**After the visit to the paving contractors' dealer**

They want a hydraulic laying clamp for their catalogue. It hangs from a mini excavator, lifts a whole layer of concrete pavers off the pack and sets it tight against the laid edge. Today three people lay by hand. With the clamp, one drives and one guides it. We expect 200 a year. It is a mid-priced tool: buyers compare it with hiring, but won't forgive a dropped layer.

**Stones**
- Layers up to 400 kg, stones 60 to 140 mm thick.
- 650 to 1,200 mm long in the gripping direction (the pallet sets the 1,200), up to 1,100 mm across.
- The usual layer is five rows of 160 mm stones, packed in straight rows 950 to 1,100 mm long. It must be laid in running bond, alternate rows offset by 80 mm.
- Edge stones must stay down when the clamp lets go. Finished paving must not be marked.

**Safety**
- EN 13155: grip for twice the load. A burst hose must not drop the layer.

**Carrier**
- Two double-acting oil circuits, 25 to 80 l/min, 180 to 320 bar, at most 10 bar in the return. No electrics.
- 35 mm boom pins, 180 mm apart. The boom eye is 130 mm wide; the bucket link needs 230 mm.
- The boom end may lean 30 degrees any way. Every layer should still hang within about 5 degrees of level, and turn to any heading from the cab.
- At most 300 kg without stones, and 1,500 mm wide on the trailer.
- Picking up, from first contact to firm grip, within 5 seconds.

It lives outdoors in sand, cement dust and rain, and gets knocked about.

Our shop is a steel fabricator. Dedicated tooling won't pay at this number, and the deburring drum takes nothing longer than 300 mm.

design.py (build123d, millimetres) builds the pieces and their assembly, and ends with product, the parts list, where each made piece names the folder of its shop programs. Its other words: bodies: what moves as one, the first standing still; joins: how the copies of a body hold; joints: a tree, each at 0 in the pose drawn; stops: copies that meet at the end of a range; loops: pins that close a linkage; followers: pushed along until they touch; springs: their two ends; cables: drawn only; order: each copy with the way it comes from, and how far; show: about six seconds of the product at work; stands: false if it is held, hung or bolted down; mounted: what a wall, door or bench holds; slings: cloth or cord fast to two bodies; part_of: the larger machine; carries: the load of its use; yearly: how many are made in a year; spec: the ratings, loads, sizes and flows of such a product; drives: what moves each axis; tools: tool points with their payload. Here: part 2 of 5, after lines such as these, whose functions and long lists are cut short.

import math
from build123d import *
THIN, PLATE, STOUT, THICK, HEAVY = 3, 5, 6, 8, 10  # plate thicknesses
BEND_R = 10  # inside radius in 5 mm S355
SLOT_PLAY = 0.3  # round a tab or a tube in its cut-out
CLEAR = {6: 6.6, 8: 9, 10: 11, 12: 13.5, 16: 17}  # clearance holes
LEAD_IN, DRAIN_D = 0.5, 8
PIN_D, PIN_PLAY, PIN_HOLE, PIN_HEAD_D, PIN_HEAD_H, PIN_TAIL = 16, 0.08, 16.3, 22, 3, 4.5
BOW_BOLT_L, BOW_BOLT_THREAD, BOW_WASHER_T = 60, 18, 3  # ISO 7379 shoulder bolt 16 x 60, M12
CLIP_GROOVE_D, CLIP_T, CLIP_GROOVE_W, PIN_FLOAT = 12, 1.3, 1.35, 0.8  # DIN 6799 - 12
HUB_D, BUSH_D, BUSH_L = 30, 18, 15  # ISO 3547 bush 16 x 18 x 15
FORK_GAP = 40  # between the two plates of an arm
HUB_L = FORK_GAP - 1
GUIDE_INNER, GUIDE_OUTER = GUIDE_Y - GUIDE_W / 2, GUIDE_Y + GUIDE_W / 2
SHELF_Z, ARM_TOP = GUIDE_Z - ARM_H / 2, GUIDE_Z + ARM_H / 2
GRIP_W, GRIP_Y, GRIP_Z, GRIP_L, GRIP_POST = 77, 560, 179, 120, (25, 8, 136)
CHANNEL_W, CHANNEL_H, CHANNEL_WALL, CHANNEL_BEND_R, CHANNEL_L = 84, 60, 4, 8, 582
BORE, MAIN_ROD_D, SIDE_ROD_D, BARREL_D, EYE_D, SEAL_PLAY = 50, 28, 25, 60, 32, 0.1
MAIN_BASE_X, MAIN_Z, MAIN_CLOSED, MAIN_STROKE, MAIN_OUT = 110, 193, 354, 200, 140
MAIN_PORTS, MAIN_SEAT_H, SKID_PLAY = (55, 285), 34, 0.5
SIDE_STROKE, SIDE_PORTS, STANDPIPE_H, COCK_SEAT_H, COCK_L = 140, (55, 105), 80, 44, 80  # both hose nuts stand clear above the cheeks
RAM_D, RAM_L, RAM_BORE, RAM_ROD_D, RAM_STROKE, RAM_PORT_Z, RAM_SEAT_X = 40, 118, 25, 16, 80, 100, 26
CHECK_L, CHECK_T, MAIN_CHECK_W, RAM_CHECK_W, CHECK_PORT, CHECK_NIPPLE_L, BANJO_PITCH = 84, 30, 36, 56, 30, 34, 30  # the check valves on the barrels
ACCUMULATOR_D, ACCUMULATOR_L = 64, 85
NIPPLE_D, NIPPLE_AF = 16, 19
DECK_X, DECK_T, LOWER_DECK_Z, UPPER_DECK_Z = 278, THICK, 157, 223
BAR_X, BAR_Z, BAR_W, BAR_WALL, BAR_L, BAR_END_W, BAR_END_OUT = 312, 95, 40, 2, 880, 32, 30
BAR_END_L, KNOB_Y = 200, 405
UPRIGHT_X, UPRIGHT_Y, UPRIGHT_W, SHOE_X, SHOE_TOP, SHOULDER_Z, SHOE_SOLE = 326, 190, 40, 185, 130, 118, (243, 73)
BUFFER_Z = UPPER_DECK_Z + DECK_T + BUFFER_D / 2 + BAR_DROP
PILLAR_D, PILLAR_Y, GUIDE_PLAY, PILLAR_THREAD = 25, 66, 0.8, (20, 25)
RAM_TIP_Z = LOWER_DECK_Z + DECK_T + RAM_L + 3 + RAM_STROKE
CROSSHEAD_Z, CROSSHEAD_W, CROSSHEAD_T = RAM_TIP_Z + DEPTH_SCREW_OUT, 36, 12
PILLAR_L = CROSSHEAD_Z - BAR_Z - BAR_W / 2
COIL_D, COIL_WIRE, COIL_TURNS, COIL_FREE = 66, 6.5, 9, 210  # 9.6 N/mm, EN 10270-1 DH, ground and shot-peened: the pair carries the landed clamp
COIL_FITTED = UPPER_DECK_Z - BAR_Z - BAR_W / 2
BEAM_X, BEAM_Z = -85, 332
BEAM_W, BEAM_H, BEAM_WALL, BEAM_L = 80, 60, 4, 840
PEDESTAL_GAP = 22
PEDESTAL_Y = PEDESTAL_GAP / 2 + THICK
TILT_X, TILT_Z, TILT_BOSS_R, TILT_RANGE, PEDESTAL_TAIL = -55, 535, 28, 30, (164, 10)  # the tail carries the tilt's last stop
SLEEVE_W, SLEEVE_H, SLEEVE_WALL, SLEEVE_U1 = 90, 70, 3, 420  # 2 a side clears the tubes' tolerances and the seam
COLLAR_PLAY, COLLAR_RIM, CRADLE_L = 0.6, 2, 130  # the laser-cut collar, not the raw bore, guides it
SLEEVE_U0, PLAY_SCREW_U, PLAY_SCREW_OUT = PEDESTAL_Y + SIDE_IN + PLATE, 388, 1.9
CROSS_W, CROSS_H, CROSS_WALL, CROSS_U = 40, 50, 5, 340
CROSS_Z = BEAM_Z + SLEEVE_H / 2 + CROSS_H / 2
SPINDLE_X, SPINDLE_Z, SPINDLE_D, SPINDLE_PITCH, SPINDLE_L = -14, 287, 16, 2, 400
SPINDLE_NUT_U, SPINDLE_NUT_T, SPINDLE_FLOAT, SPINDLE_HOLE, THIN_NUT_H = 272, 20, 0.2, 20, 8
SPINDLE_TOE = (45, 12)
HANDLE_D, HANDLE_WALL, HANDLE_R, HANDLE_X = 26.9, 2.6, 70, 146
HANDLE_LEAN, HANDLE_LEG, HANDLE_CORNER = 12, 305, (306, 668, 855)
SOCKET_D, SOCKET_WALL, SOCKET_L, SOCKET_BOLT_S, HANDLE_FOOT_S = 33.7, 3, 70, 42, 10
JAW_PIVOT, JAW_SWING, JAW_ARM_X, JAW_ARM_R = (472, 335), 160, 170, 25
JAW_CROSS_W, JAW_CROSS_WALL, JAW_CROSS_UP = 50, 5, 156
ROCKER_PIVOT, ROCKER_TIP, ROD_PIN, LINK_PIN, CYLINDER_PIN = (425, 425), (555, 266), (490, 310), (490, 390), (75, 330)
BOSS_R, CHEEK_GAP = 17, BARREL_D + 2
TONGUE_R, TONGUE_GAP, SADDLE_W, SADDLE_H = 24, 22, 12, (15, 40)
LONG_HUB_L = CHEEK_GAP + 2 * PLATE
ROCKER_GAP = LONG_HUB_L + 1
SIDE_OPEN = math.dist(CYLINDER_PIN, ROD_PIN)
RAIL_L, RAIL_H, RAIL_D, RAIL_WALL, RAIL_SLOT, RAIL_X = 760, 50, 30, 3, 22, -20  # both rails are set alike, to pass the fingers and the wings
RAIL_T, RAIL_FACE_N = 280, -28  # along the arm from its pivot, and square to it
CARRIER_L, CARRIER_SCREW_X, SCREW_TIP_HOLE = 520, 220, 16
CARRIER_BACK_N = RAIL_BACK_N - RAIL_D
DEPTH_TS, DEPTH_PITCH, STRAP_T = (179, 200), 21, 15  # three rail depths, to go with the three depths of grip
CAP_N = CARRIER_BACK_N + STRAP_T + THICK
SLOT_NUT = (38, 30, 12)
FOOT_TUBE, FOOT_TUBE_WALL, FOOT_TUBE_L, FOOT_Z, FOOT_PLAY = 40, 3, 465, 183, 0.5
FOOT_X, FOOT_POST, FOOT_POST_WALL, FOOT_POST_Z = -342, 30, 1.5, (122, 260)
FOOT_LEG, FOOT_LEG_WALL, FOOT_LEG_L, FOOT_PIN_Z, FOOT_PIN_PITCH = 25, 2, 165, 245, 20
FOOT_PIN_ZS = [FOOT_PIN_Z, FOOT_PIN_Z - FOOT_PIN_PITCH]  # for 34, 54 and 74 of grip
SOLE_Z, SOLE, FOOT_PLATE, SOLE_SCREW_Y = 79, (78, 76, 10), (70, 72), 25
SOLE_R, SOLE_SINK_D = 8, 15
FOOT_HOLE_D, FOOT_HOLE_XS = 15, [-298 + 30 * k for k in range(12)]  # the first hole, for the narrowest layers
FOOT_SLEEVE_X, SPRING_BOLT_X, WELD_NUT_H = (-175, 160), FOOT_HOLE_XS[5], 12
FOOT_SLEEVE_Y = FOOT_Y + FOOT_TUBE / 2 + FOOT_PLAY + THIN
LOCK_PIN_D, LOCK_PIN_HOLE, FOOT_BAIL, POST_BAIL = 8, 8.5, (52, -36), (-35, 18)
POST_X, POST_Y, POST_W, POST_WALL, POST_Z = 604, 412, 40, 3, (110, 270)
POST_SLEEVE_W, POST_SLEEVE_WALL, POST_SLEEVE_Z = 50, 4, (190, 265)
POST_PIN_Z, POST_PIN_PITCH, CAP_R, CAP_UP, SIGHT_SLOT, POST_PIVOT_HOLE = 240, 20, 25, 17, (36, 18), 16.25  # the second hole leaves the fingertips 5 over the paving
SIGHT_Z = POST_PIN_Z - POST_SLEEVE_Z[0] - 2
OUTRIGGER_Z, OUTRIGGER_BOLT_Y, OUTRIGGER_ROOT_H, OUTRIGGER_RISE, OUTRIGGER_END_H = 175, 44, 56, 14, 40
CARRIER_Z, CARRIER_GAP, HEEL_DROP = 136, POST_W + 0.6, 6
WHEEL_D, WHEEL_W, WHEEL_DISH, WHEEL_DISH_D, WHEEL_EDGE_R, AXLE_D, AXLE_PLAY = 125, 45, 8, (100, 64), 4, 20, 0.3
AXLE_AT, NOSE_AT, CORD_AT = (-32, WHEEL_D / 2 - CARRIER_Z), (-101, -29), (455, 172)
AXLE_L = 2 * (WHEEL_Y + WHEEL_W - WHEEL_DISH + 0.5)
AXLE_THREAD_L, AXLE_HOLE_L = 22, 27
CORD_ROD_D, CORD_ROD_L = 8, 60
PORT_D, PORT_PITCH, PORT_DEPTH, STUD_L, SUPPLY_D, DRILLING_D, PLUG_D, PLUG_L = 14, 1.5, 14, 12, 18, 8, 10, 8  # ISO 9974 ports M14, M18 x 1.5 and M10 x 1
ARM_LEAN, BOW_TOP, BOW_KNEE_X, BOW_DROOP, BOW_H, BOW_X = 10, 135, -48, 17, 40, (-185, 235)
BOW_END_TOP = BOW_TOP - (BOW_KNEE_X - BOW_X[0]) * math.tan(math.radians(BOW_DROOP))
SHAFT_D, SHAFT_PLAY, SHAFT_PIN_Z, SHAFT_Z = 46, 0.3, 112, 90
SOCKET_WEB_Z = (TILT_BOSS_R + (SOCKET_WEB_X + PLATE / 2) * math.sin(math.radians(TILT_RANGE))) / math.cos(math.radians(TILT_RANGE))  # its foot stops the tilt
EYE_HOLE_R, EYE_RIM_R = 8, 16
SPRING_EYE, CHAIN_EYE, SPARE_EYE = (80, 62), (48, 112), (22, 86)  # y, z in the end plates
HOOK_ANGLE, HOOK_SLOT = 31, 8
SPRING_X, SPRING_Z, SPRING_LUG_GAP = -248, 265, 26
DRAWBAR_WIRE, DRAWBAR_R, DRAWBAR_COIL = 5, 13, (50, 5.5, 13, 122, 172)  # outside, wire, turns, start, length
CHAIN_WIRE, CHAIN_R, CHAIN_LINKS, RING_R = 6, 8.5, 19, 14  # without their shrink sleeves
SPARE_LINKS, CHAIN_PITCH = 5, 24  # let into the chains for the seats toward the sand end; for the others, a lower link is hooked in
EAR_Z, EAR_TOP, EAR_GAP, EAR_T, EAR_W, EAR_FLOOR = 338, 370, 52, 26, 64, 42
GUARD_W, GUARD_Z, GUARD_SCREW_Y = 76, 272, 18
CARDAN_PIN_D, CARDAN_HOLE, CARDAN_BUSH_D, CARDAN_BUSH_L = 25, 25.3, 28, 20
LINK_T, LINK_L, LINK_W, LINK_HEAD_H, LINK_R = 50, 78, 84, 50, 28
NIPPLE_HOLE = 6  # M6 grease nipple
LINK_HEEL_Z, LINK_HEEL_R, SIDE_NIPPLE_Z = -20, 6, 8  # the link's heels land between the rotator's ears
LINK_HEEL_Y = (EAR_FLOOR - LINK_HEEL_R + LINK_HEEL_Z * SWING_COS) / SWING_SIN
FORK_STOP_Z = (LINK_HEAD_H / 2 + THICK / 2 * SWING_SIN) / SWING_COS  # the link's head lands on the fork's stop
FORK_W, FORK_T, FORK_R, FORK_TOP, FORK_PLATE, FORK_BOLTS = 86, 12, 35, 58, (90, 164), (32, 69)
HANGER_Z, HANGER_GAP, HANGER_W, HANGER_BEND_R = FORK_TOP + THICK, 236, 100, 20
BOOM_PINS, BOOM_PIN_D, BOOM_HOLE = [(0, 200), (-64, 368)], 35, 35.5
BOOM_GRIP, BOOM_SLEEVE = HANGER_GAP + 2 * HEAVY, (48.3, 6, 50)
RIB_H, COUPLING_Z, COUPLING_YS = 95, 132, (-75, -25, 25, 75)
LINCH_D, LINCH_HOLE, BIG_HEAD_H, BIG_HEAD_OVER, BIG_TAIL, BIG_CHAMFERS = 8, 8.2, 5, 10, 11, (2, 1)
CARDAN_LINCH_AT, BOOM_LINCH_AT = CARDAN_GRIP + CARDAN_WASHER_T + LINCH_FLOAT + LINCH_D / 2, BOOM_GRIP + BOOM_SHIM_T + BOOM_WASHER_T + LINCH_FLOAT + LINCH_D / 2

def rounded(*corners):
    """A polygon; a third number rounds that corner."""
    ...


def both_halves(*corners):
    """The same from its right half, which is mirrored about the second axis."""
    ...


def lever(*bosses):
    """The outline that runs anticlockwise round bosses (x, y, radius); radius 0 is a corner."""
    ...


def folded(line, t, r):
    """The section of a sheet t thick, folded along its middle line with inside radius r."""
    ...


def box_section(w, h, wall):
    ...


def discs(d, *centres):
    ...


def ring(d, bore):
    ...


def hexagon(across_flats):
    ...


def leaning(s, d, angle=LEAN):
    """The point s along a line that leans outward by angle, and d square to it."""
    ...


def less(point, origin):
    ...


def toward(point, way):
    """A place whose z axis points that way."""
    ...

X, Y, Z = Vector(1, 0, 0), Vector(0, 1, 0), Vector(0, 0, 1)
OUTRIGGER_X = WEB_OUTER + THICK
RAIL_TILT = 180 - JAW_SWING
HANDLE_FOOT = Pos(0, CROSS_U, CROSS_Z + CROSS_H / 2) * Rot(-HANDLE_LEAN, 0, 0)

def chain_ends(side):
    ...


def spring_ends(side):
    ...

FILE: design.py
# ---------------------------------------------------------------- push-off device
def make_push_bar():
    with BuildPart() as bar:
        extrude(Plane.XZ * box_section(BAR_W, BAR_W, BAR_WALL), BAR_L / 2, both=True)
        extrude(discs(CLEAR[8], (0, -KNOB_Y), (0, KNOB_Y)), BAR_W, mode=Mode.SUBTRACT)
    return bar.part


def make_bar_end():
    with BuildPart() as end:
        extrude(Plane.XZ * box_section(BAR_END_W, BAR_END_W, THIN), BAR_END_L / 2, both=True)
    return end.part


def make_push_upright():
    half, sole, toe, mid = (BAR_W + SLOT_PLAY) / 2, -BAR_W / 2, SHOE_X - BAR_X, UPRIGHT_X - BAR_X
    left, right, top = mid - UPRIGHT_W / 2, mid + UPRIGHT_W / 2, BUFFER_Z - BAR_Z
    tread, instep, shoulder = SHOE_SOLE[1] + SOLE[2] + PLATE - BAR_Z, SHOE_TOP - BAR_Z, SHOULDER_Z - BAR_Z
    with BuildPart() as upright:
        with BuildSketch(Plane.XZ):
            add(rounded((toe, tread, 20), (-half - 8, tread, 2), (-half - 8, sole, 2), (-half, sole), (-half, -sole, 2), (half, -sole, 2), (half, sole), (right, sole, 3),
                    (right, top + 15, 14), (left, top + 15, 14), (left, shoulder, GUIDE_PLAY), (left - 21, shoulder, 3), (left - 33, instep, 5), (toe, instep, 18)))
            with Locations((toe + 52, (tread + instep) / 2)):
                SlotOverall(46, 16, mode=Mode.SUBTRACT)
            add(discs(CLEAR[8], (mid, top)), mode=Mode.SUBTRACT)
        extrude(amount=HEAVY / 2, both=True)
    return upright.part


def make_pillar():
    with BuildPart() as pillar:
        extrude(discs(PILLAR_D), PILLAR_L)
        extrude(Plane.XY.offset(PILLAR_L) * discs(8), -PILLAR_THREAD[0], mode=Mode.SUBTRACT)  # M8
        extrude(Plane.XY.offset(PILLAR_L) * discs(6.8), -PILLAR_THREAD[1], mode=Mode.SUBTRACT)
    return pillar.part


def make_crosshead():
    with BuildPart() as crosshead:
        with BuildSketch():
            SlotCenterToCenter(2 * PILLAR_Y, CROSSHEAD_W, rotation=90)
            add(discs(CLEAR[8], (0, -PILLAR_Y), (0, PILLAR_Y)), mode=Mode.SUBTRACT)
            Circle(12 / 2, mode=Mode.SUBTRACT)  # M12
        extrude(amount=CROSSHEAD_T)
    return crosshead.part


def make_push_spring():
    with BuildPart() as spring:
        extrude(ring(COIL_D, COIL_D - 2 * COIL_WIRE), COIL_FITTED)
    return spring.part


# ---------------------------------------------------------------- hubs and pins
def hub(length):
    with BuildPart() as part:
        extrude(ring(HUB_D, BUSH_D), length / 2, both=True)
        chamfer(part.edges().filter_by(GeomType.CIRCLE), LEAD_IN)
    return part.part


def make_short_hub():
    return hub(HUB_L)


def make_long_hub():
    return hub(LONG_HUB_L)


PIN_GRIPS = {"anchor": 2 * PEDESTAL_Y, "short": CARRIER_GAP + 2 * PLATE, "base": LONG_HUB_L, "long": ROCKER_GAP + 2 * STOUT}


def clip_pin(grip):
    """Its head bears on z = 0; the clip's groove lies just past the grip."""
    groove = -grip - PIN_FLOAT
    with BuildPart() as pin:
        extrude(discs(PIN_HEAD_D), PIN_HEAD_H)
        extrude(discs(PIN_D - PIN_PLAY), groove - PIN_TAIL)
        chamfer(pin.edges().sort_by(Axis.Z)[0], 2 * LEAD_IN)
        chamfer(pin.edges().sort_by(Axis.Z)[-1], LEAD_IN)
        extrude(Plane.XY.offset(groove) * ring(PIN_HEAD_D, CLIP_GROOVE_D), -CLIP_GROOVE_W, mode=Mode.SUBTRACT)
    return pin.part


def make_anchor_pin():
    return clip_pin(PIN_GRIPS["anchor"])


def make_short_pin():
    return clip_pin(PIN_GRIPS["short"])


def make_base_pin():
    return clip_pin(PIN_GRIPS["base"])


def make_long_pin():
    return clip_pin(PIN_GRIPS["long"])


def big_pin(d, linch_at):
    """A headed pin with a cross hole for a linch pin."""
    with BuildPart() as pin:
        extrude(discs(d + BIG_HEAD_OVER), BIG_HEAD_H)
        extrude(discs(d - PIN_PLAY), -linch_at - BIG_TAIL)
        chamfer(pin.edges().sort_by(Axis.Z)[0], BIG_CHAMFERS[0])
        chamfer(pin.edges().sort_by(Axis.Z)[-1], BIG_CHAMFERS[1])
        extrude(Plane.YZ * discs(LINCH_HOLE, (0, -linch_at)), d, both=True, mode=Mode.SUBTRACT)
    return pin.part


def make_cardan_pin():
    return big_pin(CARDAN_PIN_D, CARDAN_LINCH_AT)


def make_boom_pin():
    return big_pin(BOOM_PIN_D, BOOM_LINCH_AT)


# ---------------------------------------------------------------- side carriages
def make_carriage_sleeve():
    with BuildPart() as sleeve:
        extrude(Plane.XZ * box_section(SLEEVE_W, SLEEVE_H, SLEEVE_WALL), SLEEVE_U1 - SLEEVE_U0, dir=Y)
    return sleeve.part


def make_sleeve_collar():
    with BuildPart() as collar:
        with BuildSketch(Plane.XZ):
            RectangleRounded(SLEEVE_W + 2 * COLLAR_RIM, SLEEVE_H + 2 * COLLAR_RIM, 2 * SLEEVE_WALL)
            RectangleRounded(BEAM_W + 2 * COLLAR_PLAY, BEAM_H + 2 * COLLAR_PLAY, 1.5 * BEAM_WALL, mode=Mode.SUBTRACT)
        extrude(amount=PLATE)
    return collar.part


def make_sleeve_cradle():  # leads the side jaw's moment from the cross tube into the sleeve's wall
    foot, floor, horn, jaw = BEAM_Z - SLEEVE_H / 4 - CROSS_Z, -CROSS_H / 2, CROSS_H / 2 - 2 * CROSS_WALL, (CROSS_W + SLOT_PLAY) / 2
    with BuildPart() as cradle:
        with BuildSketch(Plane.YZ):
            add(both_halves((CRADLE_L / 2, foot, 8), (CRADLE_L / 2, floor - 2 * SLEEVE_WALL, 8), (jaw + 10, horn, 3), (jaw, horn), (jaw, floor, CROSS_WALL)))
        extrude(amount=PLATE / 2, both=True)
    return cradle.part


def make_carriage_tube():
    with BuildPart() as tube:
        extrude(Plane.YZ * box_section(CROSS_W, CROSS_H, CROSS_WALL), JAW_ARM_X - THICK / 2, both=True)
    return tube.part


def make_pivot_bracket():
    u, z = less((CROSS_U, CROSS_Z), JAW_PIVOT)
    w, h = CROSS_W / 2 + 5, CROSS_H / 2 + 5
    with BuildPart() as bracket:
        with BuildSketch(Plane.YZ):
            add(lever((u - w, z - h, 0), (u + w, z - h - 22, 0), (0, 0, JAW_ARM_R - 3), (u + w, z + h, 0), (u - w, z + h, 0)))
            Circle((HUB_D + SLOT_PLAY) / 2, mode=Mode.SUBTRACT)
            add(discs(10, (u, z - 12)), mode=Mode.SUBTRACT)  # drains the tube
        extrude(amount=THICK / 2, both=True)
    return bracket.part


def make_cylinder_cheek():
    u, z = less((CROSS_U, CROSS_Z), CYLINDER_PIN)
    w, h, pivot = CROSS_W / 2 + 12, CROSS_H / 2 + 14, less(ROCKER_PIVOT, CYLINDER_PIN)
    with BuildPart() as cheek:
        with BuildSketch(Plane.YZ):
            add(lever((0, 0, 22), (u + w, z - h - 8, 0), (*pivot, 23), (u - w, z + h, 0)))
            with Locations((u, z)):
                RectangleRounded(CROSS_W + SLOT_PLAY, CROSS_H + SLOT_PLAY, 2 * CROSS_WALL, mode=Mode.SUBTRACT)
            Circle(PIN_HOLE / 2, mode=Mode.SUBTRACT)
            add(discs(HUB_D + SLOT_PLAY, pivot), mode=Mode.SUBTRACT)
        extrude(amount=PLATE / 2, both=True)
    return cheek.part


def make_spindle_bracket():
    left, top = BEAM_X + SLEEVE_W / 2 - SPINDLE_X, BEAM_Z + 15 - SPINDLE_Z
    toe, floor = left - SPINDLE_TOE[0], BEAM_Z - SLEEVE_H / 2 - SPINDLE_Z
    with BuildPart() as bracket:
        with BuildSketch(Plane.XZ):
            add(rounded((toe, floor), (toe, floor - SPINDLE_TOE[1], 6), (left, -22, 10), (14, -22, 10), (14, top, 6), (left, top), (left, floor, 5)))
            Circle(SPINDLE_HOLE / 2, mode=Mode.SUBTRACT)
        extrude(amount=THICK / 2, both=True)
    return bracket.part


def make_handle_socket():
    with BuildPart() as socket:
        extrude(Plane.XY.offset(-10) * ring(SOCKET_D, SOCKET_D - 2 * SOCKET_WALL), SOCKET_L + 10)
        split(bisect_by=Plane.XY.rotated((HANDLE_LEAN, 0, 0)))
        extrude(Plane.XZ * discs(CLEAR[8], (0, SOCKET_BOLT_S)), SOCKET_D, both=True, mode=Mode.SUBTRACT)
    return socket.part


def handle_line():
    """The corners of the handle's centre line; its legs stand along z."""
    corner = (HANDLE_FOOT.inverse() * Pos(*HANDLE_CORNER)).position
    half = [Vector(HANDLE_X, 0, HANDLE_FOOT_S), Vector(HANDLE_X, 0, HANDLE_LEG), corner]
    return half + [Vector(-p.X, p.Y, p.Z) for p in reversed(half)]


def make_handle():
    line = handle_line()
    with BuildPart() as handle:
        with BuildLine() as path:
            FilletPolyline(*line, radius=HANDLE_R)
        sweep(Pos(line[0]) * ring(HANDLE_D, HANDLE_D - 2 * HANDLE_WALL), path.wire())
        extrude(Plane.XZ * discs(CLEAR[8], (-HANDLE_X, SOCKET_BOLT_S), (HANDLE_X, SOCKET_BOLT_S)), HANDLE_D, both=True, mode=Mode.SUBTRACT)
    return handle.part


# ---------------------------------------------------------------- side jaws
def make_jaw_arm():
    shoulder, tip = JAW_CROSS_UP + JAW_CROSS_W / 2, DEPTH_TS[1] + 16
    with BuildPart() as arm:
        with BuildSketch(Plane.YZ):
            add(lever((0, 0, JAW_ARM_R), (JAW_ARM_R + 3, shoulder + 3, 0), (*leaning(tip, CAP_N + 3, RAIL_TILT), 0),
                    (*leaning(tip, CARRIER_BACK_N - 3, RAIL_TILT), 0), (-40, JAW_CROSS_UP, 0)))
            Circle(PIN_HOLE / 2, mode=Mode.SUBTRACT)
        extrude(amount=PLATE / 2, both=True)
    return arm.part


def make_arm_web():
    with BuildPart() as web:
        Box(FORK_GAP, PLATE, 34)
    return web.part


def make_arm_cap():
    with BuildPart() as cap:
        with BuildSketch(Plane.XZ):
            add(both_halves((FORK_GAP / 2, DEPTH_TS[0] - 28), (FORK_GAP / 2, DEPTH_TS[1] + 14)))
            add(discs(CLEAR[10], *[(0, t) for t in DEPTH_TS]), mode=Mode.SUBTRACT)
        extrude(amount=THICK, dir=Y)
    return cap.part


def make_jaw_tube():
    half = JAW_ARM_X - FORK_GAP / 2 - PLATE
    with BuildPart() as tube:
        extrude(Plane.YZ * box_section(JAW_CROSS_W, JAW_CROSS_W, JAW_CROSS_WALL), half, both=True)
        extrude(discs(DRAIN_D, (12 - half, 0), (half - 12, 0)), JAW_CROSS_W, both=True, mode=Mode.SUBTRACT)
    return tube.part


def make_jaw_tongue():
    u, z = less((JAW_PIVOT[0], JAW_PIVOT[1] + JAW_CROSS_UP - JAW_CROSS_W / 2), LINK_PIN)
    half, (outer, inner) = JAW_CROSS_W / 2 + SADDLE_W, SADDLE_H
    with BuildPart() as tongue:
        with BuildSketch(Plane.YZ):
            add(lever((0, 0, TONGUE_R), (u + half, z + outer, 0), (u - half, z + inner, 0), (u - half, z, 0)))
            with Locations((u, z + JAW_CROSS_W / 2)):
                RectangleRounded(JAW_CROSS_W + SLOT_PLAY, JAW_CROSS_W + SLOT_PLAY, 2 * JAW_CROSS_WALL, mode=Mode.SUBTRACT)
            Circle((HUB_D + SLOT_PLAY) / 2, mode=Mode.SUBTRACT)
        extrude(amount=THICK / 2, both=True)
    return tongue.part


def make_tongue_web():
    with BuildPart() as web:
        Box(TONGUE_GAP, PLATE, JAW_PIVOT[1] + JAW_CROSS_UP - JAW_CROSS_W / 2 - LINK_PIN[1] - TONGUE_R, align=(Align.CENTER, Align.MAX, Align.MIN))
    return web.part


def make_rocker():
    tip, rod = less(ROCKER_TIP, ROCKER_PIVOT), less(ROD_PIN, ROCKER_PIVOT)
    with BuildPart() as rocker:
        with BuildSketch(Plane.YZ):
            add(lever((0, 0, BOSS_R), (*rod, BOSS_R + 4), (*tip, BOSS_R)))
            add(discs(PIN_HOLE, (0, 0), rod, tip), mode=Mode.SUBTRACT)
        extrude(amount=STOUT / 2, both=True)
    return rocker.part


def make_link():
    pin = less(LINK_PIN, ROCKER_TIP)
    with BuildPart() as link:
        with BuildSketch(Plane.YZ):
            add(lever((0, 0, BOSS_R + 3), (*pin, BOSS_R - 2)))
            Circle((HUB_D + SLOT_PLAY) / 2, mode=Mode.SUBTRACT)
            add(discs(PIN_HOLE, pin), mode=Mode.SUBTRACT)
        extrude(amount=PLATE / 2, both=True)
    return link.part


def make_rail_carrier():
    with BuildPart() as carrier:
        extrude(Plane.YZ * box_section(RAIL_D, RAIL_H, RAIL_WALL), CARRIER_L / 2, both=True)
        screws = [(-CARRIER_SCREW_X, 0), (CARRIER_SCREW_X, 0)]
        extrude(Plane.XZ * discs(CLEAR[10], *screws), RAIL_D, dir=Y, mode=Mode.SUBTRACT)
        extrude(Plane.XZ * discs(SCREW_TIP_HOLE, *screws), RAIL_D, dir=-Y, mode=Mode.SUBTRACT)
    return carrier.part


def make_depth_strap():
    half, holes = (FORK_GAP - 1) / 2, [DEPTH_TS[0] + k * DEPTH_PITCH for k in range(-1, 3)]
    with BuildPart() as strap:
        with BuildSketch(Plane.XZ):
            add(both_halves((half, holes[0] - 14, 4), (half, RAIL_T - RAIL_H / 2)))
            add(discs(CLEAR[10], *[(0, t) for t in holes]), mode=Mode.SUBTRACT)
        extrude(amount=STRAP_T, dir=Y)
    return strap.part


def slot_nut(thread):
    w, length, t = SLOT_NUT
    with BuildPart() as nut:
        with BuildSketch():
            RectangleRounded(length, w, 2)
            Circle(thread / 2, mode=Mode.SUBTRACT)
        extrude(amount=t)
    return nut.part


def make_carrier_nut():
    return slot_nut(10)


def make_adapter_nut():
    return slot_nut(12)


# ---------------------------------------------------------------- depth feet
def make_foot_sleeve():
    (x0, x1), half, web = FOOT_SLEEVE_X, (FOOT_TUBE + THIN) / 2 + FOOT_PLAY, FOOT_SLEEVE_Y - THIN / 2 - GUIDE_OUTER
    with BuildPart() as sleeve:
        extrude(Plane.YZ.offset(x0) * folded([(0, -half), (web, -half), (web, half), (0, half)], THIN, THIN), x1 - x0)
        with BuildSketch(Plane.XZ):
            add(discs(FOOT_HOLE_D + 2, (SPRING_BOLT_X, 0), (FOOT_HOLE_XS[10], 0)))
            with Locations((sum(FOOT_HOLE_XS[7:9]) / 2, 0), (x1 - 42, 0)):
                SlotOverall(66, 20)
        extrude(amount=FOOT_SLEEVE_Y, dir=Y, mode=Mode.SUBTRACT)
    return sleeve.part


def make_foot_tube():
    start = FOOT_X + FOOT_POST / 2
    with BuildPart() as tube:
        extrude(Plane.YZ * box_section(FOOT_TUBE, FOOT_TUBE, FOOT_TUBE_WALL), FOOT_TUBE_L)
        extrude(Plane.XZ * discs(FOOT_HOLE_D, *[(x - start, 0) for x in FOOT_HOLE_XS]), FOOT_TUBE, both=True, mode=Mode.SUBTRACT)
    return tube.part


def pinned_post(w, wall, z0, z1, pin_zs):
    with BuildPart() as post:
        extrude(box_section(w, w, wall), z1 - z0)
        extrude(Plane.YZ * discs(LOCK_PIN_HOLE, *[(0, z - z0) for z in pin_zs]), w, both=True, mode=Mode.SUBTRACT)
    return post.part


def make_foot_post():
    return pinned_post(FOOT_POST, FOOT_POST_WALL, *FOOT_POST_Z, FOOT_PIN_ZS)


def make_foot_leg():
    z0 = SOLE_Z + SOLE[2] + PLATE
    return pinned_post(FOOT_LEG, FOOT_LEG_WALL, z0, z0 + FOOT_LEG_L, FOOT_PIN_ZS)


def make_foot_plate():
    with BuildPart() as plate:
        with BuildSketch():
            RectangleRounded(*FOOT_PLATE, 6)
            add(discs(CLEAR[6], (0, -SOLE_SCREW_Y), (0, SOLE_SCREW_Y)), mode=Mode.SUBTRACT)
            add(discs(10), mode=Mode.SUBTRACT)
        extrude(amount=PLATE)
    return plate.part


def make_sole():
    with BuildPart() as sole:
        with BuildSketch():
            RectangleRounded(*SOLE[:2], SOLE_R)
        extrude(amount=-SOLE[2])
        with Locations((0, -SOLE_SCREW_Y), (0, SOLE_SCREW_Y)):
            CounterSinkHole(CLEAR[6] / 2, SOLE_SINK_D / 2, counter_sink_angle=90)
    return sole.part


# ---------------------------------------------------------------- rollers
def make_outrigger_plate():
    with BuildPart() as plate:
        with BuildSketch(Plane.YZ):
            RectangleRounded(2 * OUTRIGGER_BOLT_Y + 32, OUTRIGGER_ROOT_H + 10, 6)
            add(discs(CLEAR[10], (-OUTRIGGER_BOLT_Y, 0), (OUTRIGGER_BOLT_Y, 0)), mode=Mode.SUBTRACT)
        extrude(amount=THICK)
    return plate.part


def make_outrigger_side():
    length, h = POST_X - 8 - OUTRIGGER_X, OUTRIGGER_ROOT_H / 2
    rise = length * math.tan(math.radians(OUTRIGGER_RISE)) - h
    with BuildPart() as side:
        with BuildSketch(Plane.XZ):
            add(rounded((0, -h), (length, rise, 3), (length, rise + OUTRIGGER_END_H, 3), (0, h)))
            add(discs(CORD_ROD_D + SLOT_PLAY, less(CORD_AT, (OUTRIGGER_X, OUTRIGGER_Z))), mode=Mode.SUBTRACT)
        extrude(amount=PLATE / 2, both=True)
    return side.part


def make_outrigger_floor():
    with BuildPart() as floor:
        Box(92, POST_SLEEVE_W, PLATE, align=(Align.MIN, Align.CENTER, Align.MIN))
    return floor.part


def make_post_sleeve():
    z0, z1 = POST_SLEEVE_Z
    with BuildPart() as sleeve:
        add(pinned_post(POST_SLEEVE_W, POST_SLEEVE_WALL, z0, z1, [POST_PIN_Z]))
        with BuildSketch(Plane.XZ), Locations((0, SIGHT_Z)):  # shows the setting
            SlotOverall(*SIGHT_SLOT, rotation=90)
        extrude(amount=POST_SLEEVE_W, both=True, mode=Mode.SUBTRACT)
    return sleeve.part


def make_roller_post():
    with BuildPart() as post:
        add(pinned_post(POST_W, POST_WALL, *POST_Z, [POST_PIN_Z, POST_PIN_Z - POST_PIN_PITCH]))
        extrude(Plane.XZ * discs(POST_PIVOT_HOLE, (0, CARRIER_Z - POST_Z[0])), POST_W, both=True, mode=Mode.SUBTRACT)
    return post.part


def make_post_cap():
    with BuildPart() as cap:
        with BuildSketch(Plane.XZ):
            add(discs(2 * CAP_R, (0, CAP_UP)))
            split(bisect_by=Plane.XZ, keep=Keep.BOTTOM)
        extrude(amount=PLATE / 2, both=True)
    return cap.part


def make_wheel_cheek():
    heel = POST_W / 2 + STOUT + 2
    with BuildPart() as cheek:
        with BuildSketch(Plane.XZ):
            add(lever((0, 0, BOSS_R), (*NOSE_AT, 11), (*AXLE_AT, 20), (heel, POST_Z[0] - CARRIER_Z - 4, 0), (heel, 0, 0)))
            Circle(PIN_HOLE / 2, mode=Mode.SUBTRACT)
            add(discs(AXLE_D + SLOT_PLAY, AXLE_AT), mode=Mode.SUBTRACT)
            add(discs(CORD_ROD_D + SLOT_PLAY, NOSE_AT), mode=Mode.SUBTRACT)
        extrude(amount=PLATE / 2, both=True)
    return cheek.part


def make_wheel_stop():
    with BuildPart() as stop:
        Box(STOUT, CARRIER_GAP, CARRIER_Z - POST_Z[0] - HEEL_DROP, align=(Align.MIN, Align.CENTER, Align.MAX))
    return stop.part


def make_cord_rod():
    with BuildPart() as rod:
        extrude(discs(CORD_ROD_D), CORD_ROD_L / 2, both=True)
    return rod.part


def make_axle():
    with BuildPart() as axle:
        extrude(discs(AXLE_D), AXLE_L / 2, both=True)
        chamfer(axle.edges().filter_by(GeomType.CIRCLE), LEAD_IN)
        with Locations(*[toward(way * AXLE_L / 2, way) for way in (Z, -Z)]):
            Hole(10 / 2, AXLE_THREAD_L)  # M10
            Hole(8.5 / 2, AXLE_HOLE_L)
    return axle.part


def make_wheel():
    r, bore, floor = WHEEL_D / 2, (AXLE_D + AXLE_PLAY) / 2, WHEEL_W - WHEEL_DISH
    with BuildPart() as wheel:
        revolve(Plane.XZ * rounded((bore, LEAD_IN), (bore + LEAD_IN, 0), (r, 0, WHEEL_EDGE_R), (r, WHEEL_W, WHEEL_EDGE_R), (WHEEL_DISH_D[0] / 2, WHEEL_W),
                (WHEEL_DISH_D[1] / 2, floor), (bore + LEAD_IN, floor), (bore, floor - LEAD_IN)))
    return wheel.part


# ---------------------------------------------------------------- suspension, cardan, hanger
def make_bow_side():
    x0, x1 = BOW_X
    knee = BEND_R * math.tan(math.radians(BOW_DROOP / 2))
    with BuildPart() as side:
        with BuildSketch(Plane.XZ):
            add(rounded((x0, BOW_END_TOP - BOW_H), (BOW_KNEE_X, BOW_TOP - BOW_H - 4, 15), (-TILT_BOSS_R, -TILT_BOSS_R, 24), (TILT_BOSS_R, -TILT_BOSS_R, 24),
                    (-BOW_KNEE_X, BOW_TOP - BOW_H - 4, 15),
                        (x1, BOW_TOP - BOW_H + 2), (x1, BOW_TOP), (BOW_KNEE_X, BOW_TOP, BEND_R), (x0, BOW_END_TOP)))
            add(discs(PIN_HOLE, (0, 0), (0, SHAFT_PIN_Z)), mode=Mode.SUBTRACT)
        extrude(amount=THICK / 2, both=True)
    return side.part


def make_bow_top():
    droop, up = math.radians(BOW_DROOP), PLATE / 2
    line = [(BOW_X[0] + 2, BOW_END_TOP + 2 * math.tan(droop) + up / math.cos(droop)), (BOW_KNEE_X - up * math.tan(droop / 2), BOW_TOP + up),
            (BOW_X[1], BOW_TOP + up)]
    with BuildPart() as top:
        extrude(Plane.XZ * folded(line, PLATE, BEND_R), FORK_GAP / 2 + THICK + 3, both=True)
        extrude(discs(SHAFT_D + SHAFT_PLAY), 2 * BOW_TOP, mode=Mode.SUBTRACT)
    return top.part


def make_socket_web():
    with BuildPart() as web:
        Box(PLATE, FORK_GAP, BOW_TOP - SOCKET_WEB_Z, align=(Align.CENTER, Align.CENTER, Align.MIN))
    return web.part


def make_spring_plate():
    y, z = SPRING_EYE
    top, bottom = BOW_END_TOP + 6, BOW_END_TOP - BOW_H - 4
    with BuildPart() as plate:
        with BuildSketch(Plane.YZ):
            add(lever((-y, z, EYE_RIM_R), (-30, bottom, 0), (30, bottom, 0), (y, z, EYE_RIM_R), (30, top, 0), (-30, top, 0)))
            add(discs(2 * EYE_HOLE_R, (-y, z), (y, z)), mode=Mode.SUBTRACT)
            with Locations(*[Pos(side * y, z) * Rot(0, 0, side * HOOK_ANGLE) for side in (-1, 1)]):
                Rectangle(HOOK_SLOT, 2 * EYE_RIM_R, align=(Align.CENTER, Align.MIN), mode=Mode.SUBTRACT)
        extrude(amount=STOUT / 2, both=True)
    return plate.part


def make_chain_plate():
    (y, z), (spare_y, spare_z), top = CHAIN_EYE, SPARE_EYE, BOW_TOP + 10
    with BuildPart() as plate:
        with BuildSketch(Plane.YZ):
            add(lever((-y, z, EYE_RIM_R), (-spare_y, spare_z, EYE_RIM_R), (spare_y, spare_z, EYE_RIM_R), (y, z, EYE_RIM_R), (y, top + 30, 4), (32, top, 0), (-32, top, 0),
                    (-y, top + 30, 4)))
            add(discs(2 * EYE_HOLE_R, (-y, z), (y, z), (-spare_y, spare_z), (spare_y, spare_z)), mode=Mode.SUBTRACT)
        extrude(amount=STOUT / 2, both=True)
    return plate.part


def make_rotator_guard():
    face, inner, top = EAR_GAP / 2 + EAR_T + THIN / 2, EAR_GAP / 2 + 2, EAR_TOP + THIN / 2
    with BuildPart() as guard:
        extrude(Plane.XZ * folded([(inner, top), (face, top), (face, GUARD_Z), (face - 18, GUARD_Z)], THIN, THIN), GUARD_W / 2, both=True)
        extrude(Plane.YZ * discs(CARDAN_HOLE, (0, EAR_Z)), 2 * face, mode=Mode.SUBTRACT)
        with Locations(*[(EAR_GAP / 2 + 11, side * GUARD_SCREW_Y, EAR_TOP + THIN) for side in (-1, 1)]):
            Hole(CLEAR[8] / 2, 2 * THIN)
    return guard.part


def make_cardan_link():
    low, high = LINK_L - LINK_HEAD_H / 2, LINK_L + LINK_HEAD_H / 2
    with BuildPart() as link:
        with BuildSketch(Plane.YZ):
            add(both_halves((LINK_R, LINK_HEEL_Z), (LINK_R, low, 8), (LINK_W / 2, low, 4), (LINK_W / 2, high, 4)))
            add(lever((-LINK_HEEL_Y, LINK_HEEL_Z, LINK_HEEL_R), (LINK_HEEL_Y, LINK_HEEL_Z, LINK_HEEL_R), (LINK_R, 0, 0), (-LINK_R, 0, 0)))
            Circle(CARDAN_BUSH_D / 2, mode=Mode.SUBTRACT)
        extrude(amount=LINK_T / 2, both=True)
        extrude(Plane.XZ * discs(CARDAN_BUSH_D, (0, LINK_L)), LINK_W, both=True, mode=Mode.SUBTRACT)
        extrude(Plane.YZ * discs(NIPPLE_HOLE, (0, LINK_L)), LINK_T, mode=Mode.SUBTRACT)
        extrude(Plane.XZ * discs(NIPPLE_HOLE, (0, SIDE_NIPPLE_Z)), LINK_W, mode=Mode.SUBTRACT)
    return link.part


def make_fork_cheek():
    with BuildPart() as cheek:
        with BuildSketch(Plane.XZ):
            add(lever((0, 0, FORK_R), (FORK_R, FORK_TOP, 0), (-FORK_R, FORK_TOP, 0)))
            Circle(CARDAN_HOLE / 2, mode=Mode.SUBTRACT)
        extrude(amount=FORK_T / 2, both=True)
    return cheek.part


def make_fork_stop():
    with BuildPart() as stop:
        Box(THICK, FORK_W, FORK_TOP - FORK_STOP_Z, align=(Align.CENTER, Align.CENTER, Align.MIN))
    return stop.part


FORK_BOLT_PLACES = [(i * FORK_BOLTS[0], j * FORK_BOLTS[1]) for j in (-1, 1) for i in (-1, 1)]


def make_fork_plate():
    with BuildPart() as plate:
        with BuildSketch():
            RectangleRounded(*FORK_PLATE, 8)
            add(discs(CLEAR[10], *FORK_BOLT_PLACES), mode=Mode.SUBTRACT)
        extrude(amount=THICK)
    return plate.part


def make_far_hanger():
    floor, wall, r, (pin, stay) = HANGER_Z + HEAVY / 2, (HANGER_GAP + HEAVY) / 2, HANGER_W / 2, BOOM_PINS
    with BuildPart() as half:
        extrude(Plane.YZ * folded([(0, floor), (wall, floor), (wall, stay[1] + r)], HEAVY, HANGER_BEND_R), 3 * r, both=True)
        with BuildSketch(Plane.XZ):
            add(lever((-r, HANGER_Z - 1, 0), (r, HANGER_Z - 1, 0), (*pin, r), (*stay, r - 8), (-r, pin[1] - 16, 0)))
            add(discs(BOOM_HOLE, pin, stay), mode=Mode.SUBTRACT)
        extrude(amount=HANGER_GAP, dir=Y, mode=Mode.INTERSECT)
        extrude(discs(CLEAR[10], *FORK_BOLT_PLACES[2:]), HANGER_Z + 2 * HEAVY, mode=Mode.SUBTRACT)
    return half.part


def make_near_hanger():
    with BuildPart() as half:
        mirror(make_far_hanger(), Plane.XZ)
    return half.part


def make_hanger_rib():
    half = HANGER_GAP / 2 + HEAVY / 2
    with BuildPart() as rib:
        with BuildSketch(Plane.YZ):
            add(both_halves((half, HANGER_Z + HEAVY / 2, HANGER_BEND_R + HEAVY / 2), (half, HANGER_Z + RIB_H, 3)))
            add(discs(18.5, *[(y, COUPLING_Z) for y in COUPLING_YS]), mode=Mode.SUBTRACT)  # 12L bulkhead, M18 x 1.5
        extrude(amount=-STOUT)
    return rib.part

def make_boom_sleeve():
    d, wall, length = BOOM_SLEEVE
    with BuildPart() as sleeve:
        extrude(ring(d, d - 2 * wall), length)
    return sleeve.part


# ---------------------------------------------------------------- standard parts
FLIP, ALONG_X = Rot(180, 0, 0), Rot(0, 90, 0)
HEX_AF = {6: 10, 8: 13, 10: 16, 12: 18, 16: 24, 18: 27}
SUNK_HEAD_M6, BUTTON_HEAD_M8 = [(3, -3.72), (6.72, 0)], [(7, 0), (7, 0.6), (6.3, 1.8), (3.2, 4.4)]
BOLT_HEAD_H = {6: 4, 8: 5.3, 10: 6.4, 12: 7.5}
NUT_H = {6: 5.2, 8: 6.8, 10: 8.4, 12: 10.8}
WASHER_T = {6: 1.6, 8: 1.6, 10: 2, 12: 2.5}
WELD_NUT_M8 = 6.5


def hex_head(across_flats, z0, z1):
    r, c = across_flats / 2, (z1 - z0) * 0.13
    with BuildPart() as head:
        extrude(Plane.XY.offset(z0) * hexagon(across_flats), z1 - z0)
        revolve(Plane.XZ * rounded((0, z0), (r * 0.98, z0), (r * 1.17, z0 + c), (r * 1.17, z1 - c), (r * 0.98, z1), (0, z1)), mode=Mode.INTERSECT)
    return head.part


def turned(*steps, z=0):
    """A stack of (diameter, length) up the z axis."""
    with BuildPart() as stack:
        for d, length in steps:
            extrude(Plane.XY.offset(z) * discs(d), length)
            z += length
    return stack.part


def shank(d, length):
    with BuildPart() as part:
        extrude(discs(d), -length)
        chamfer(part.edges().sort_by(Axis.Z)[0], 0.6)
    return part.part


def make_bolt(d, length):
    with BuildPart() as bolt:
        add([shank(d, length), hex_head(HEX_AF[d], 0, BOLT_HEAD_H[d])])
    return bolt.part


LUG_GRIP = SPRING_LUG_GAP + 2 * PLATE


def make_shoulder_bolt():
    with BuildPart() as bolt:
        add([shank(8, LUG_GRIP + 13), shank(10, LUG_GRIP), hex_head(HEX_AF[10], 0, BOLT_HEAD_H[10])])
    return bolt.part


def make_bow_bolt():
    with BuildPart() as bolt:
        add([shank(12, BOW_BOLT_L + BOW_BOLT_THREAD), shank(PIN_D - PIN_PLAY / 2, BOW_BOLT_L), turned((24, 11))])
        chamfer(bolt.edges().sort_by(Axis.Z)[-1], 1)
        extrude(Plane.XY.offset(11) * hexagon(8), -6, mode=Mode.SUBTRACT)
    return bolt.part


def make_nut(d, height, across_flats=None, collar=0):
    across_flats = across_flats or HEX_AF[d]
    with BuildPart() as nut:
        add(hex_head(across_flats, 0, height))
        if collar:
            with Locations((0, 0, height)):
                Cone(0.47 * across_flats, 0.4 * across_flats, collar, align=(Align.CENTER, Align.CENTER, Align.MIN))
        extrude(discs(d), height + collar, mode=Mode.SUBTRACT)
    return nut.part


def make_lock_nut(d):
    return make_nut(d, NUT_H[d], collar=0.3 * d)


def make_ring(d, bore, height):
    """Washers, bushes and buffers."""
    with BuildPart() as part:
        extrude(ring(d, bore), height)
    return part.part


def make_socket_screw(d, length, head, key):
    """head: its outline (radius, z) from the shank up."""
    top = head[-1][1]
    with BuildPart() as screw:
        add(shank(d, length))
        revolve(Plane.XZ * rounded((0, head[0][1]), *head, (0, top)))
        extrude(Plane.XY.offset(top) * hexagon(key), -0.55 * (top - head[0][1]), mode=Mode.SUBTRACT)
    return screw.part


def make_clip():
    with BuildPart() as clip:
        with BuildSketch():
            add(ring(23, CLIP_GROOVE_D))
            add(rounded((0, -5), (12, -5), (12, 5), (0, 5)), mode=Mode.SUBTRACT)
        extrude(amount=CLIP_T)
    return clip.part


def wire(d, r, *points):
    """Round wire through the points, bent with radius r."""
    with BuildPart() as part:
        with BuildLine() as path:
            FilletPolyline(*points, radius=r)
        sweep(Plane(points[0], z_dir=Vector(points[1]) - Vector(points[0])) * discs(d), path.wire())
    return part.part


LINCH_RING_R = 21.5


def make_linch_ring(d, wire_d=2.5):
    """It hinges in the linch pin's head and snaps over the end of a pin d across."""
    with BuildPart() as part:
        with Locations(Pos(2 * LINCH_RING_R - d / 2 - 2.5, 0, 0) * Rot(0, -9, 0) * Pos(-LINCH_RING_R, 0, 0)):
            Torus(LINCH_RING_R, wire_d / 2)
    return part.part


def make_linch_pin(d):
    with BuildPart() as pin:
        add(ALONG_X * turned((LINCH_D, d + 7.5), z=-d / 2 - 7))
        extrude(Plane.YZ.offset(d / 2 + 0.5) * both_halves((6, -LINCH_D / 2, 2), (6, LINCH_D / 2, 2)), 2 * LINCH_RING_R - d + 2)
        chamfer(pin.edges().sort_by(Axis.X)[0], 1)
        add(make_linch_ring(d, 2.6), mode=Mode.SUBTRACT)
    return pin.part


def make_bail(post, reach):
    """The spring wire that is hooked through a lock pin's head; its eye snaps over the tip."""
    head, tip, eye_r, way = -post / 2 - 4, post / 2 + 1.5, LOCK_PIN_D / 2 + 1.3, Vector(0, *reach).normalized()
    with BuildPart() as bail:
        add(wire(2.5, 3, X * (head - 6) - way * 10, X * head - way * 10, (head, *reach), (tip, *reach), X * tip + way * (eye_r + 0.3)))
        with Locations(toward(X * tip, X)):
            Torus(eye_r, 1.28)
    return bail.part


def make_lock_pin(post, reach):
    with BuildPart() as pin:
        add(ALONG_X * turned((13, 7), (LOCK_PIN_D, post + 8), z=-post / 2 - 7))
        chamfer(pin.edges().sort_by(Axis.X)[-1], 1)
        with Locations(toward((-post / 2 - 4, 0, 0), (0, *reach))):
            Cylinder(1.3, 14, mode=Mode.SUBTRACT)
    return pin.part


def make_spring_bolt():
    with BuildPart() as bolt:
        add(turned((FOOT_HOLE_D - 1, 18), z=-WELD_NUT_H - 16))
        add(turned((20, WELD_NUT_H - 2), z=2 - WELD_NUT_H))
        add([hex_head(22, 0, 10), turned((18, 20), z=10)])
        add(wire(7, 8, (0, 0, 28), (0, 0, 44), (46, 0, 44)))
    return bolt.part


def make_ball_lock_pin():
    with BuildPart() as pin:
        add(turned((PIN_D - PIN_PLAY, CHANNEL_W + 9), (24, 8), (14, 14), (34, 14), (9, 4), z=-CHANNEL_W - 9))
    return pin.part


def make_knob():
    with BuildPart() as knob:
        add(turned((8, 16), (16, 12), (30, 6)))
        chamfer(knob.edges().sort_by(Axis.Z)[-1], 0.6)
    return knob.part


def make_grip():
    w, t, h = GRIP_POST
    with BuildPart() as grip:
        for z, wide, thick in ((0, 33, 17), (0.45 * GRIP_L, 35, 21), (0.88 * GRIP_L, 34, 19), (GRIP_L, 38, 22)):
            with BuildSketch(Plane.XY.offset(z)):
                RectangleRounded(wide, thick, 7)
        loft()
        Box(w - 0.4, t - 0.4, SHELF_Z + h - GRIP_Z, align=(Align.CENTER, Align.CENTER, Align.MIN), mode=Mode.SUBTRACT)
    return grip.part


def make_rail():
    half, lip, back = (RAIL_H - RAIL_WALL) / 2, -RAIL_WALL / 2, RAIL_WALL / 2 - RAIL_D
    with BuildPart() as rail:
        line = [(lip, RAIL_SLOT / 2), (lip, half), (back, half), (back, -half), (lip, -half), (lip, -RAIL_SLOT / 2)]
        extrude(Plane.YZ.offset(RAIL_X) * folded(line, RAIL_WALL, 1.5), RAIL_L / 2, both=True)
        extrude(Plane.XZ * discs(CLEAR[10], (-CARRIER_SCREW_X, 0), (CARRIER_SCREW_X, 0)), RAIL_D, mode=Mode.SUBTRACT)
    return rail.part


def cord_ends(side):
    return Vector(CORD_AT[0], side * POST_Y, CORD_AT[1]), Vector(POST_X + NOSE_AT[0], side * POST_Y, CARRIER_Z + NOSE_AT[1])


def make_cord():
    length, r = math.dist(*cord_ends(1)), CORD_ROD_D / 2 + 2
    with BuildPart() as cord:
        with Locations(*[Pos(0, 0, z) * Rot(90, 0, 0) for z in (0, length)]):
            Torus(r + 0.05, 2)
        add(turned((7, length - 2 * r - 18), (11, 16), z=r + 1))
    return cord.part


CHAIN_BEARING = CHAIN_WIRE - 0.6


def chain(links, pitch, rings):
    """Links up the z axis from a quick link at the origin; rings: where the quick links lie."""
    length = pitch + CHAIN_BEARING
    with BuildPart() as link:
        path = (Plane.XZ * lever((0, CHAIN_R - length / 2, CHAIN_R), (0, length / 2 - CHAIN_R, CHAIN_R))).wire()
        sweep(Plane(path @ 0, z_dir=path % 0) * discs(CHAIN_WIRE), path)
    with BuildPart() as part:
        with Locations(*[Pos(0, 0, z) * Rot(90, 0, 0) for z in rings]):
            Torus(RING_R, CHAIN_WIRE / 2)
        add([Pos(0, 0, RING_R - CHAIN_BEARING + length / 2 + k * pitch) * Rot(0, 0, 90 * (k + 1)) * link.part for k in range(links)])
    return part.part


def make_chain():
    length = math.dist(*chain_ends(1))
    return chain(CHAIN_LINKS, (length - 2 * RING_R + CHAIN_BEARING) / CHAIN_LINKS, (0, length))


def make_spare_chain():
    return chain(SPARE_LINKS, CHAIN_PITCH, [0])


def make_drawbar_spring():
    """A compression coil; two wire loops pass through it and hook over its opposite ends."""
    length, r = math.dist(*spring_ends(1)), DRAWBAR_R
    outside, d, turns, start, coil = DRAWBAR_COIL
    mean = (outside - d) / 2
    with BuildPart() as spring:
        with BuildLine() as path:
            Helix(coil / turns, coil, mean, (0, 0, start))
        sweep(Plane(path.wire() @ 0, z_dir=path.wire() % 0) * discs(d), path.wire(), is_frenet=True)
        for turn, apex, hook in ((45, -r, start + coil - coil / turns / 8), (0, length + r, start + coil / turns / 4)):
            loop = [(-r, 0, hook), (-r, 0, apex), (r, 0, apex), (r, 0, hook)]
            add(Rot(0, 0, turn) * wire(DRAWBAR_WIRE, r - 0.1, *loop))
            add(Pos(0, 0, hook) * Rot(0, 0, turn) * Rot(0, 90, 0) * turned((DRAWBAR_WIRE + 1.5, outside + 2), z=-outside / 2 - 1))
    return spring.part


# ---------------------------------------------------------------- hydraulic units
def nipple(point, way, length):
    """A hose nut and its ferrule, which ends that far from the point."""
    return toward(point, way) * (turned((NIPPLE_D - 3, length - 14), (NIPPLE_D, 14)) + hex_head(NIPPLE_AF, length - 24, length - 14))


def barrel(eye_l, neck, chamber, stroke, piston, length, rod_d):
    """Its base eye lies along x at the origin."""
    with BuildPart() as part:
        extrude(Plane.YZ * discs(EYE_D), eye_l / 2, both=True)
        Box(20, EYE_D - 4, neck, align=(Align.CENTER, Align.CENTER, Align.MIN))
        add(turned((BARREL_D, length - neck), z=neck))
        add(turned((BORE, stroke + piston), (rod_d + SEAL_PLAY, length), z=chamber), mode=Mode.SUBTRACT)
        extrude(Plane.YZ * discs(PIN_D + 0.05), eye_l, both=True, mode=Mode.SUBTRACT)
    return part.part


def piston_rod(eye_l, length, piston, rod_d):
    """Its eye lies along x at the origin, its piston down the z axis."""
    with BuildPart() as part:
        extrude(Plane.YZ * discs(EYE_D), eye_l / 2, both=True)
        add(turned((BORE - SEAL_PLAY, piston), (rod_d, length - piston), z=-length))
        extrude(Plane.YZ * discs(PIN_D + 0.05), eye_l, both=True, mode=Mode.SUBTRACT)
    return part.part


MAIN_CHAMBER, MAIN_PISTON, SIDE_CHAMBER, SIDE_PISTON, SIDE_BARREL_L = 45, 30, 38, 25, 240
PIPE_D, BANJOS = 10, (-BANJO_PITCH / 2, BANJO_PITCH / 2)


def make_main_barrel():
    """A steel pipe leads from the check valve's seat on its head to the base."""
    (base, head), x, y = MAIN_PORTS, 24, 27
    with BuildPart() as part:
        add(barrel(PEDESTAL_GAP - 1, 25, MAIN_CHAMBER, MAIN_STROKE, MAIN_PISTON, MAIN_CLOSED - 45, MAIN_ROD_D))
        with BuildSketch(Plane.XY.offset(head)):
            add(both_halves((BARREL_D / 2 + 1, 0), (BARREL_D / 2 + 1, MAIN_SEAT_H)))
            Circle(BARREL_D / 2 - 1, mode=Mode.SUBTRACT)
        extrude(amount=MAIN_CHECK_W / 2, both=True)
        add(wire(PIPE_D, 7, (x, y, head), (x, y, base), (0.75 * x, 0.75 * y, base)))
        with Locations(*[toward((across, MAIN_SEAT_H, head), Y) for across in BANJOS]):
            Hole(PORT_D / 2, STUD_L)
    return part.part


def make_main_rod():
    """With the width pin out, a skid under its eye rides on the channel's floor and keeps the holes in line."""
    with BuildPart() as rod:
        add(piston_rod(CHANNEL_W - 2 * CHANNEL_WALL - 1, MAIN_CLOSED - MAIN_CHAMBER, MAIN_PISTON, MAIN_ROD_D))
        with BuildSketch(Plane((0, 0, 0), Z, X)):
            add(both_halves((10, EYE_D / 2 - 4), (10, MAIN_Z - SHELF_Z - CHANNEL_WALL - SKID_PLAY, 5)))
        extrude(amount=20, both=True)
    return rod.part


def make_side_barrel():
    """The opening port has a standpipe; a steel pipe leads from the cock's seat beside it to the head."""
    (opening, closing), head, skin = SIDE_PORTS, SIDE_BARREL_L - 22, BORE / 2 + 2
    with BuildPart() as part:
        add(barrel(CHEEK_GAP - 1, 24, SIDE_CHAMBER, SIDE_STROKE, SIDE_PISTON, SIDE_BARREL_L, SIDE_ROD_D))
        add([nipple((0, skin, opening), Y, STANDPIPE_H - skin), toward((0, skin, closing), Y) * turned((22, COCK_SEAT_H - skin))])
        add(wire(PIPE_D, 7, (0, skin + 9, closing + 9), (0, skin + 9, head), (0, skin, head)))
        with Locations(toward((0, COCK_SEAT_H, closing), Y)):
            Hole(PORT_D / 2, STUD_L + 1)
    return part.part


def make_side_rod():
    return piston_rod(ROCKER_GAP - 1, SIDE_OPEN - SIDE_STROKE - SIDE_CHAMBER, SIDE_PISTON, SIDE_ROD_D)


def make_side_cock():  # its lever stands at open
    with BuildPart() as cock:
        add([turned((PORT_D, STUD_L), z=-STUD_L), hex_head(22, 0, COCK_L - 36), nipple((0, 0, COCK_L - 36), Z, 36)])
        add(toward((0, 0, 28), Y) * turned((9, 20)))
        extrude(Plane.XZ.offset(-17) * lever((0, 28, 8), (0, 72, 5)), -THIN)
    return cock.part


RAM_FLOOR, RAM_PISTON, RAM_THREAD = 14, 10, 11


def make_ram_barrel():
    with BuildPart() as ram:
        add(turned((RAM_D, RAM_L)))
        with Locations((-RAM_SEAT_X, 0, RAM_PORT_Z)):
            Box(RAM_SEAT_X - 8, BANJO_PITCH + 22, 28, align=(Align.MIN, Align.CENTER, Align.CENTER))
        add(turned((RAM_BORE, RAM_STROKE + RAM_PISTON), (RAM_ROD_D + SEAL_PLAY, RAM_L), z=RAM_FLOOR), mode=Mode.SUBTRACT)
        extrude(discs(8), RAM_THREAD, mode=Mode.SUBTRACT)
        with Locations(*[toward((-RAM_SEAT_X, y, RAM_PORT_Z), -X) for y in BANJOS]):
            Hole(PORT_D / 2, STUD_L)
    return ram.part


def make_ram_rod():
    length = RAM_TIP_Z - LOWER_DECK_Z - DECK_T - RAM_FLOOR - RAM_STROKE
    with BuildPart() as rod:
        add(turned((RAM_BORE - SEAL_PLAY, RAM_PISTON), (RAM_ROD_D, length - RAM_PISTON), z=-length))
    return rod.part


# The check valves' line ports: mouth and way out
MAIN_CHECK_PORTS = {line: ((x, MAIN_CHECK_W / 2, CHECK_T / 2), Y) for line, x in (("open", -CHECK_PORT), ("gauge", 0), ("close", CHECK_PORT))}
RAM_CHECK_PORTS = {line: ((-CHECK_L / 2, side * CHECK_PORT / 2, CHECK_T / 2), -X) for line, side in (("close", -1), ("open", 1))}


def check_valve(width, ports):
    """Two banjo bolts hold it straight on the cylinder's ports."""
    with BuildPart() as valve:
        Box(CHECK_L, width, CHECK_T, align=(Align.CENTER, Align.CENTER, Align.MIN))
        add([nipple(mouth, way, CHECK_NIPPLE_L) for mouth, way in ports.values()])
        extrude(discs(PORT_D + 0.3, *[(x, 0) for x in BANJOS]), CHECK_T, mode=Mode.SUBTRACT)
    return valve.part


def make_main_check_valve():
    with BuildPart() as valve:
        add(check_valve(MAIN_CHECK_W, MAIN_CHECK_PORTS))
        with Locations(toward((CHECK_L / 2, 0, CHECK_T / 2), X)):
            Hole(PORT_D / 2, STUD_L + 1)
    return valve.part


def make_banjo_bolt():
    with BuildPart() as bolt:
        add([shank(PORT_D, CHECK_T + STUD_L - 1), hex_head(NIPPLE_AF, 0, 8)])
    return bolt.part


def make_accumulator():
    with BuildPart() as vessel:
        revolve(Plane.XZ * rounded((0, 14), (ACCUMULATOR_D / 2, 14, 20), (ACCUMULATOR_D / 2, ACCUMULATOR_L, 24), (0, ACCUMULATOR_L)))
        add([turned((PORT_D, STUD_L), z=-STUD_L), hex_head(22, 0, 15)])
    return vessel.part


ROTOR_STUB = (44, 50)
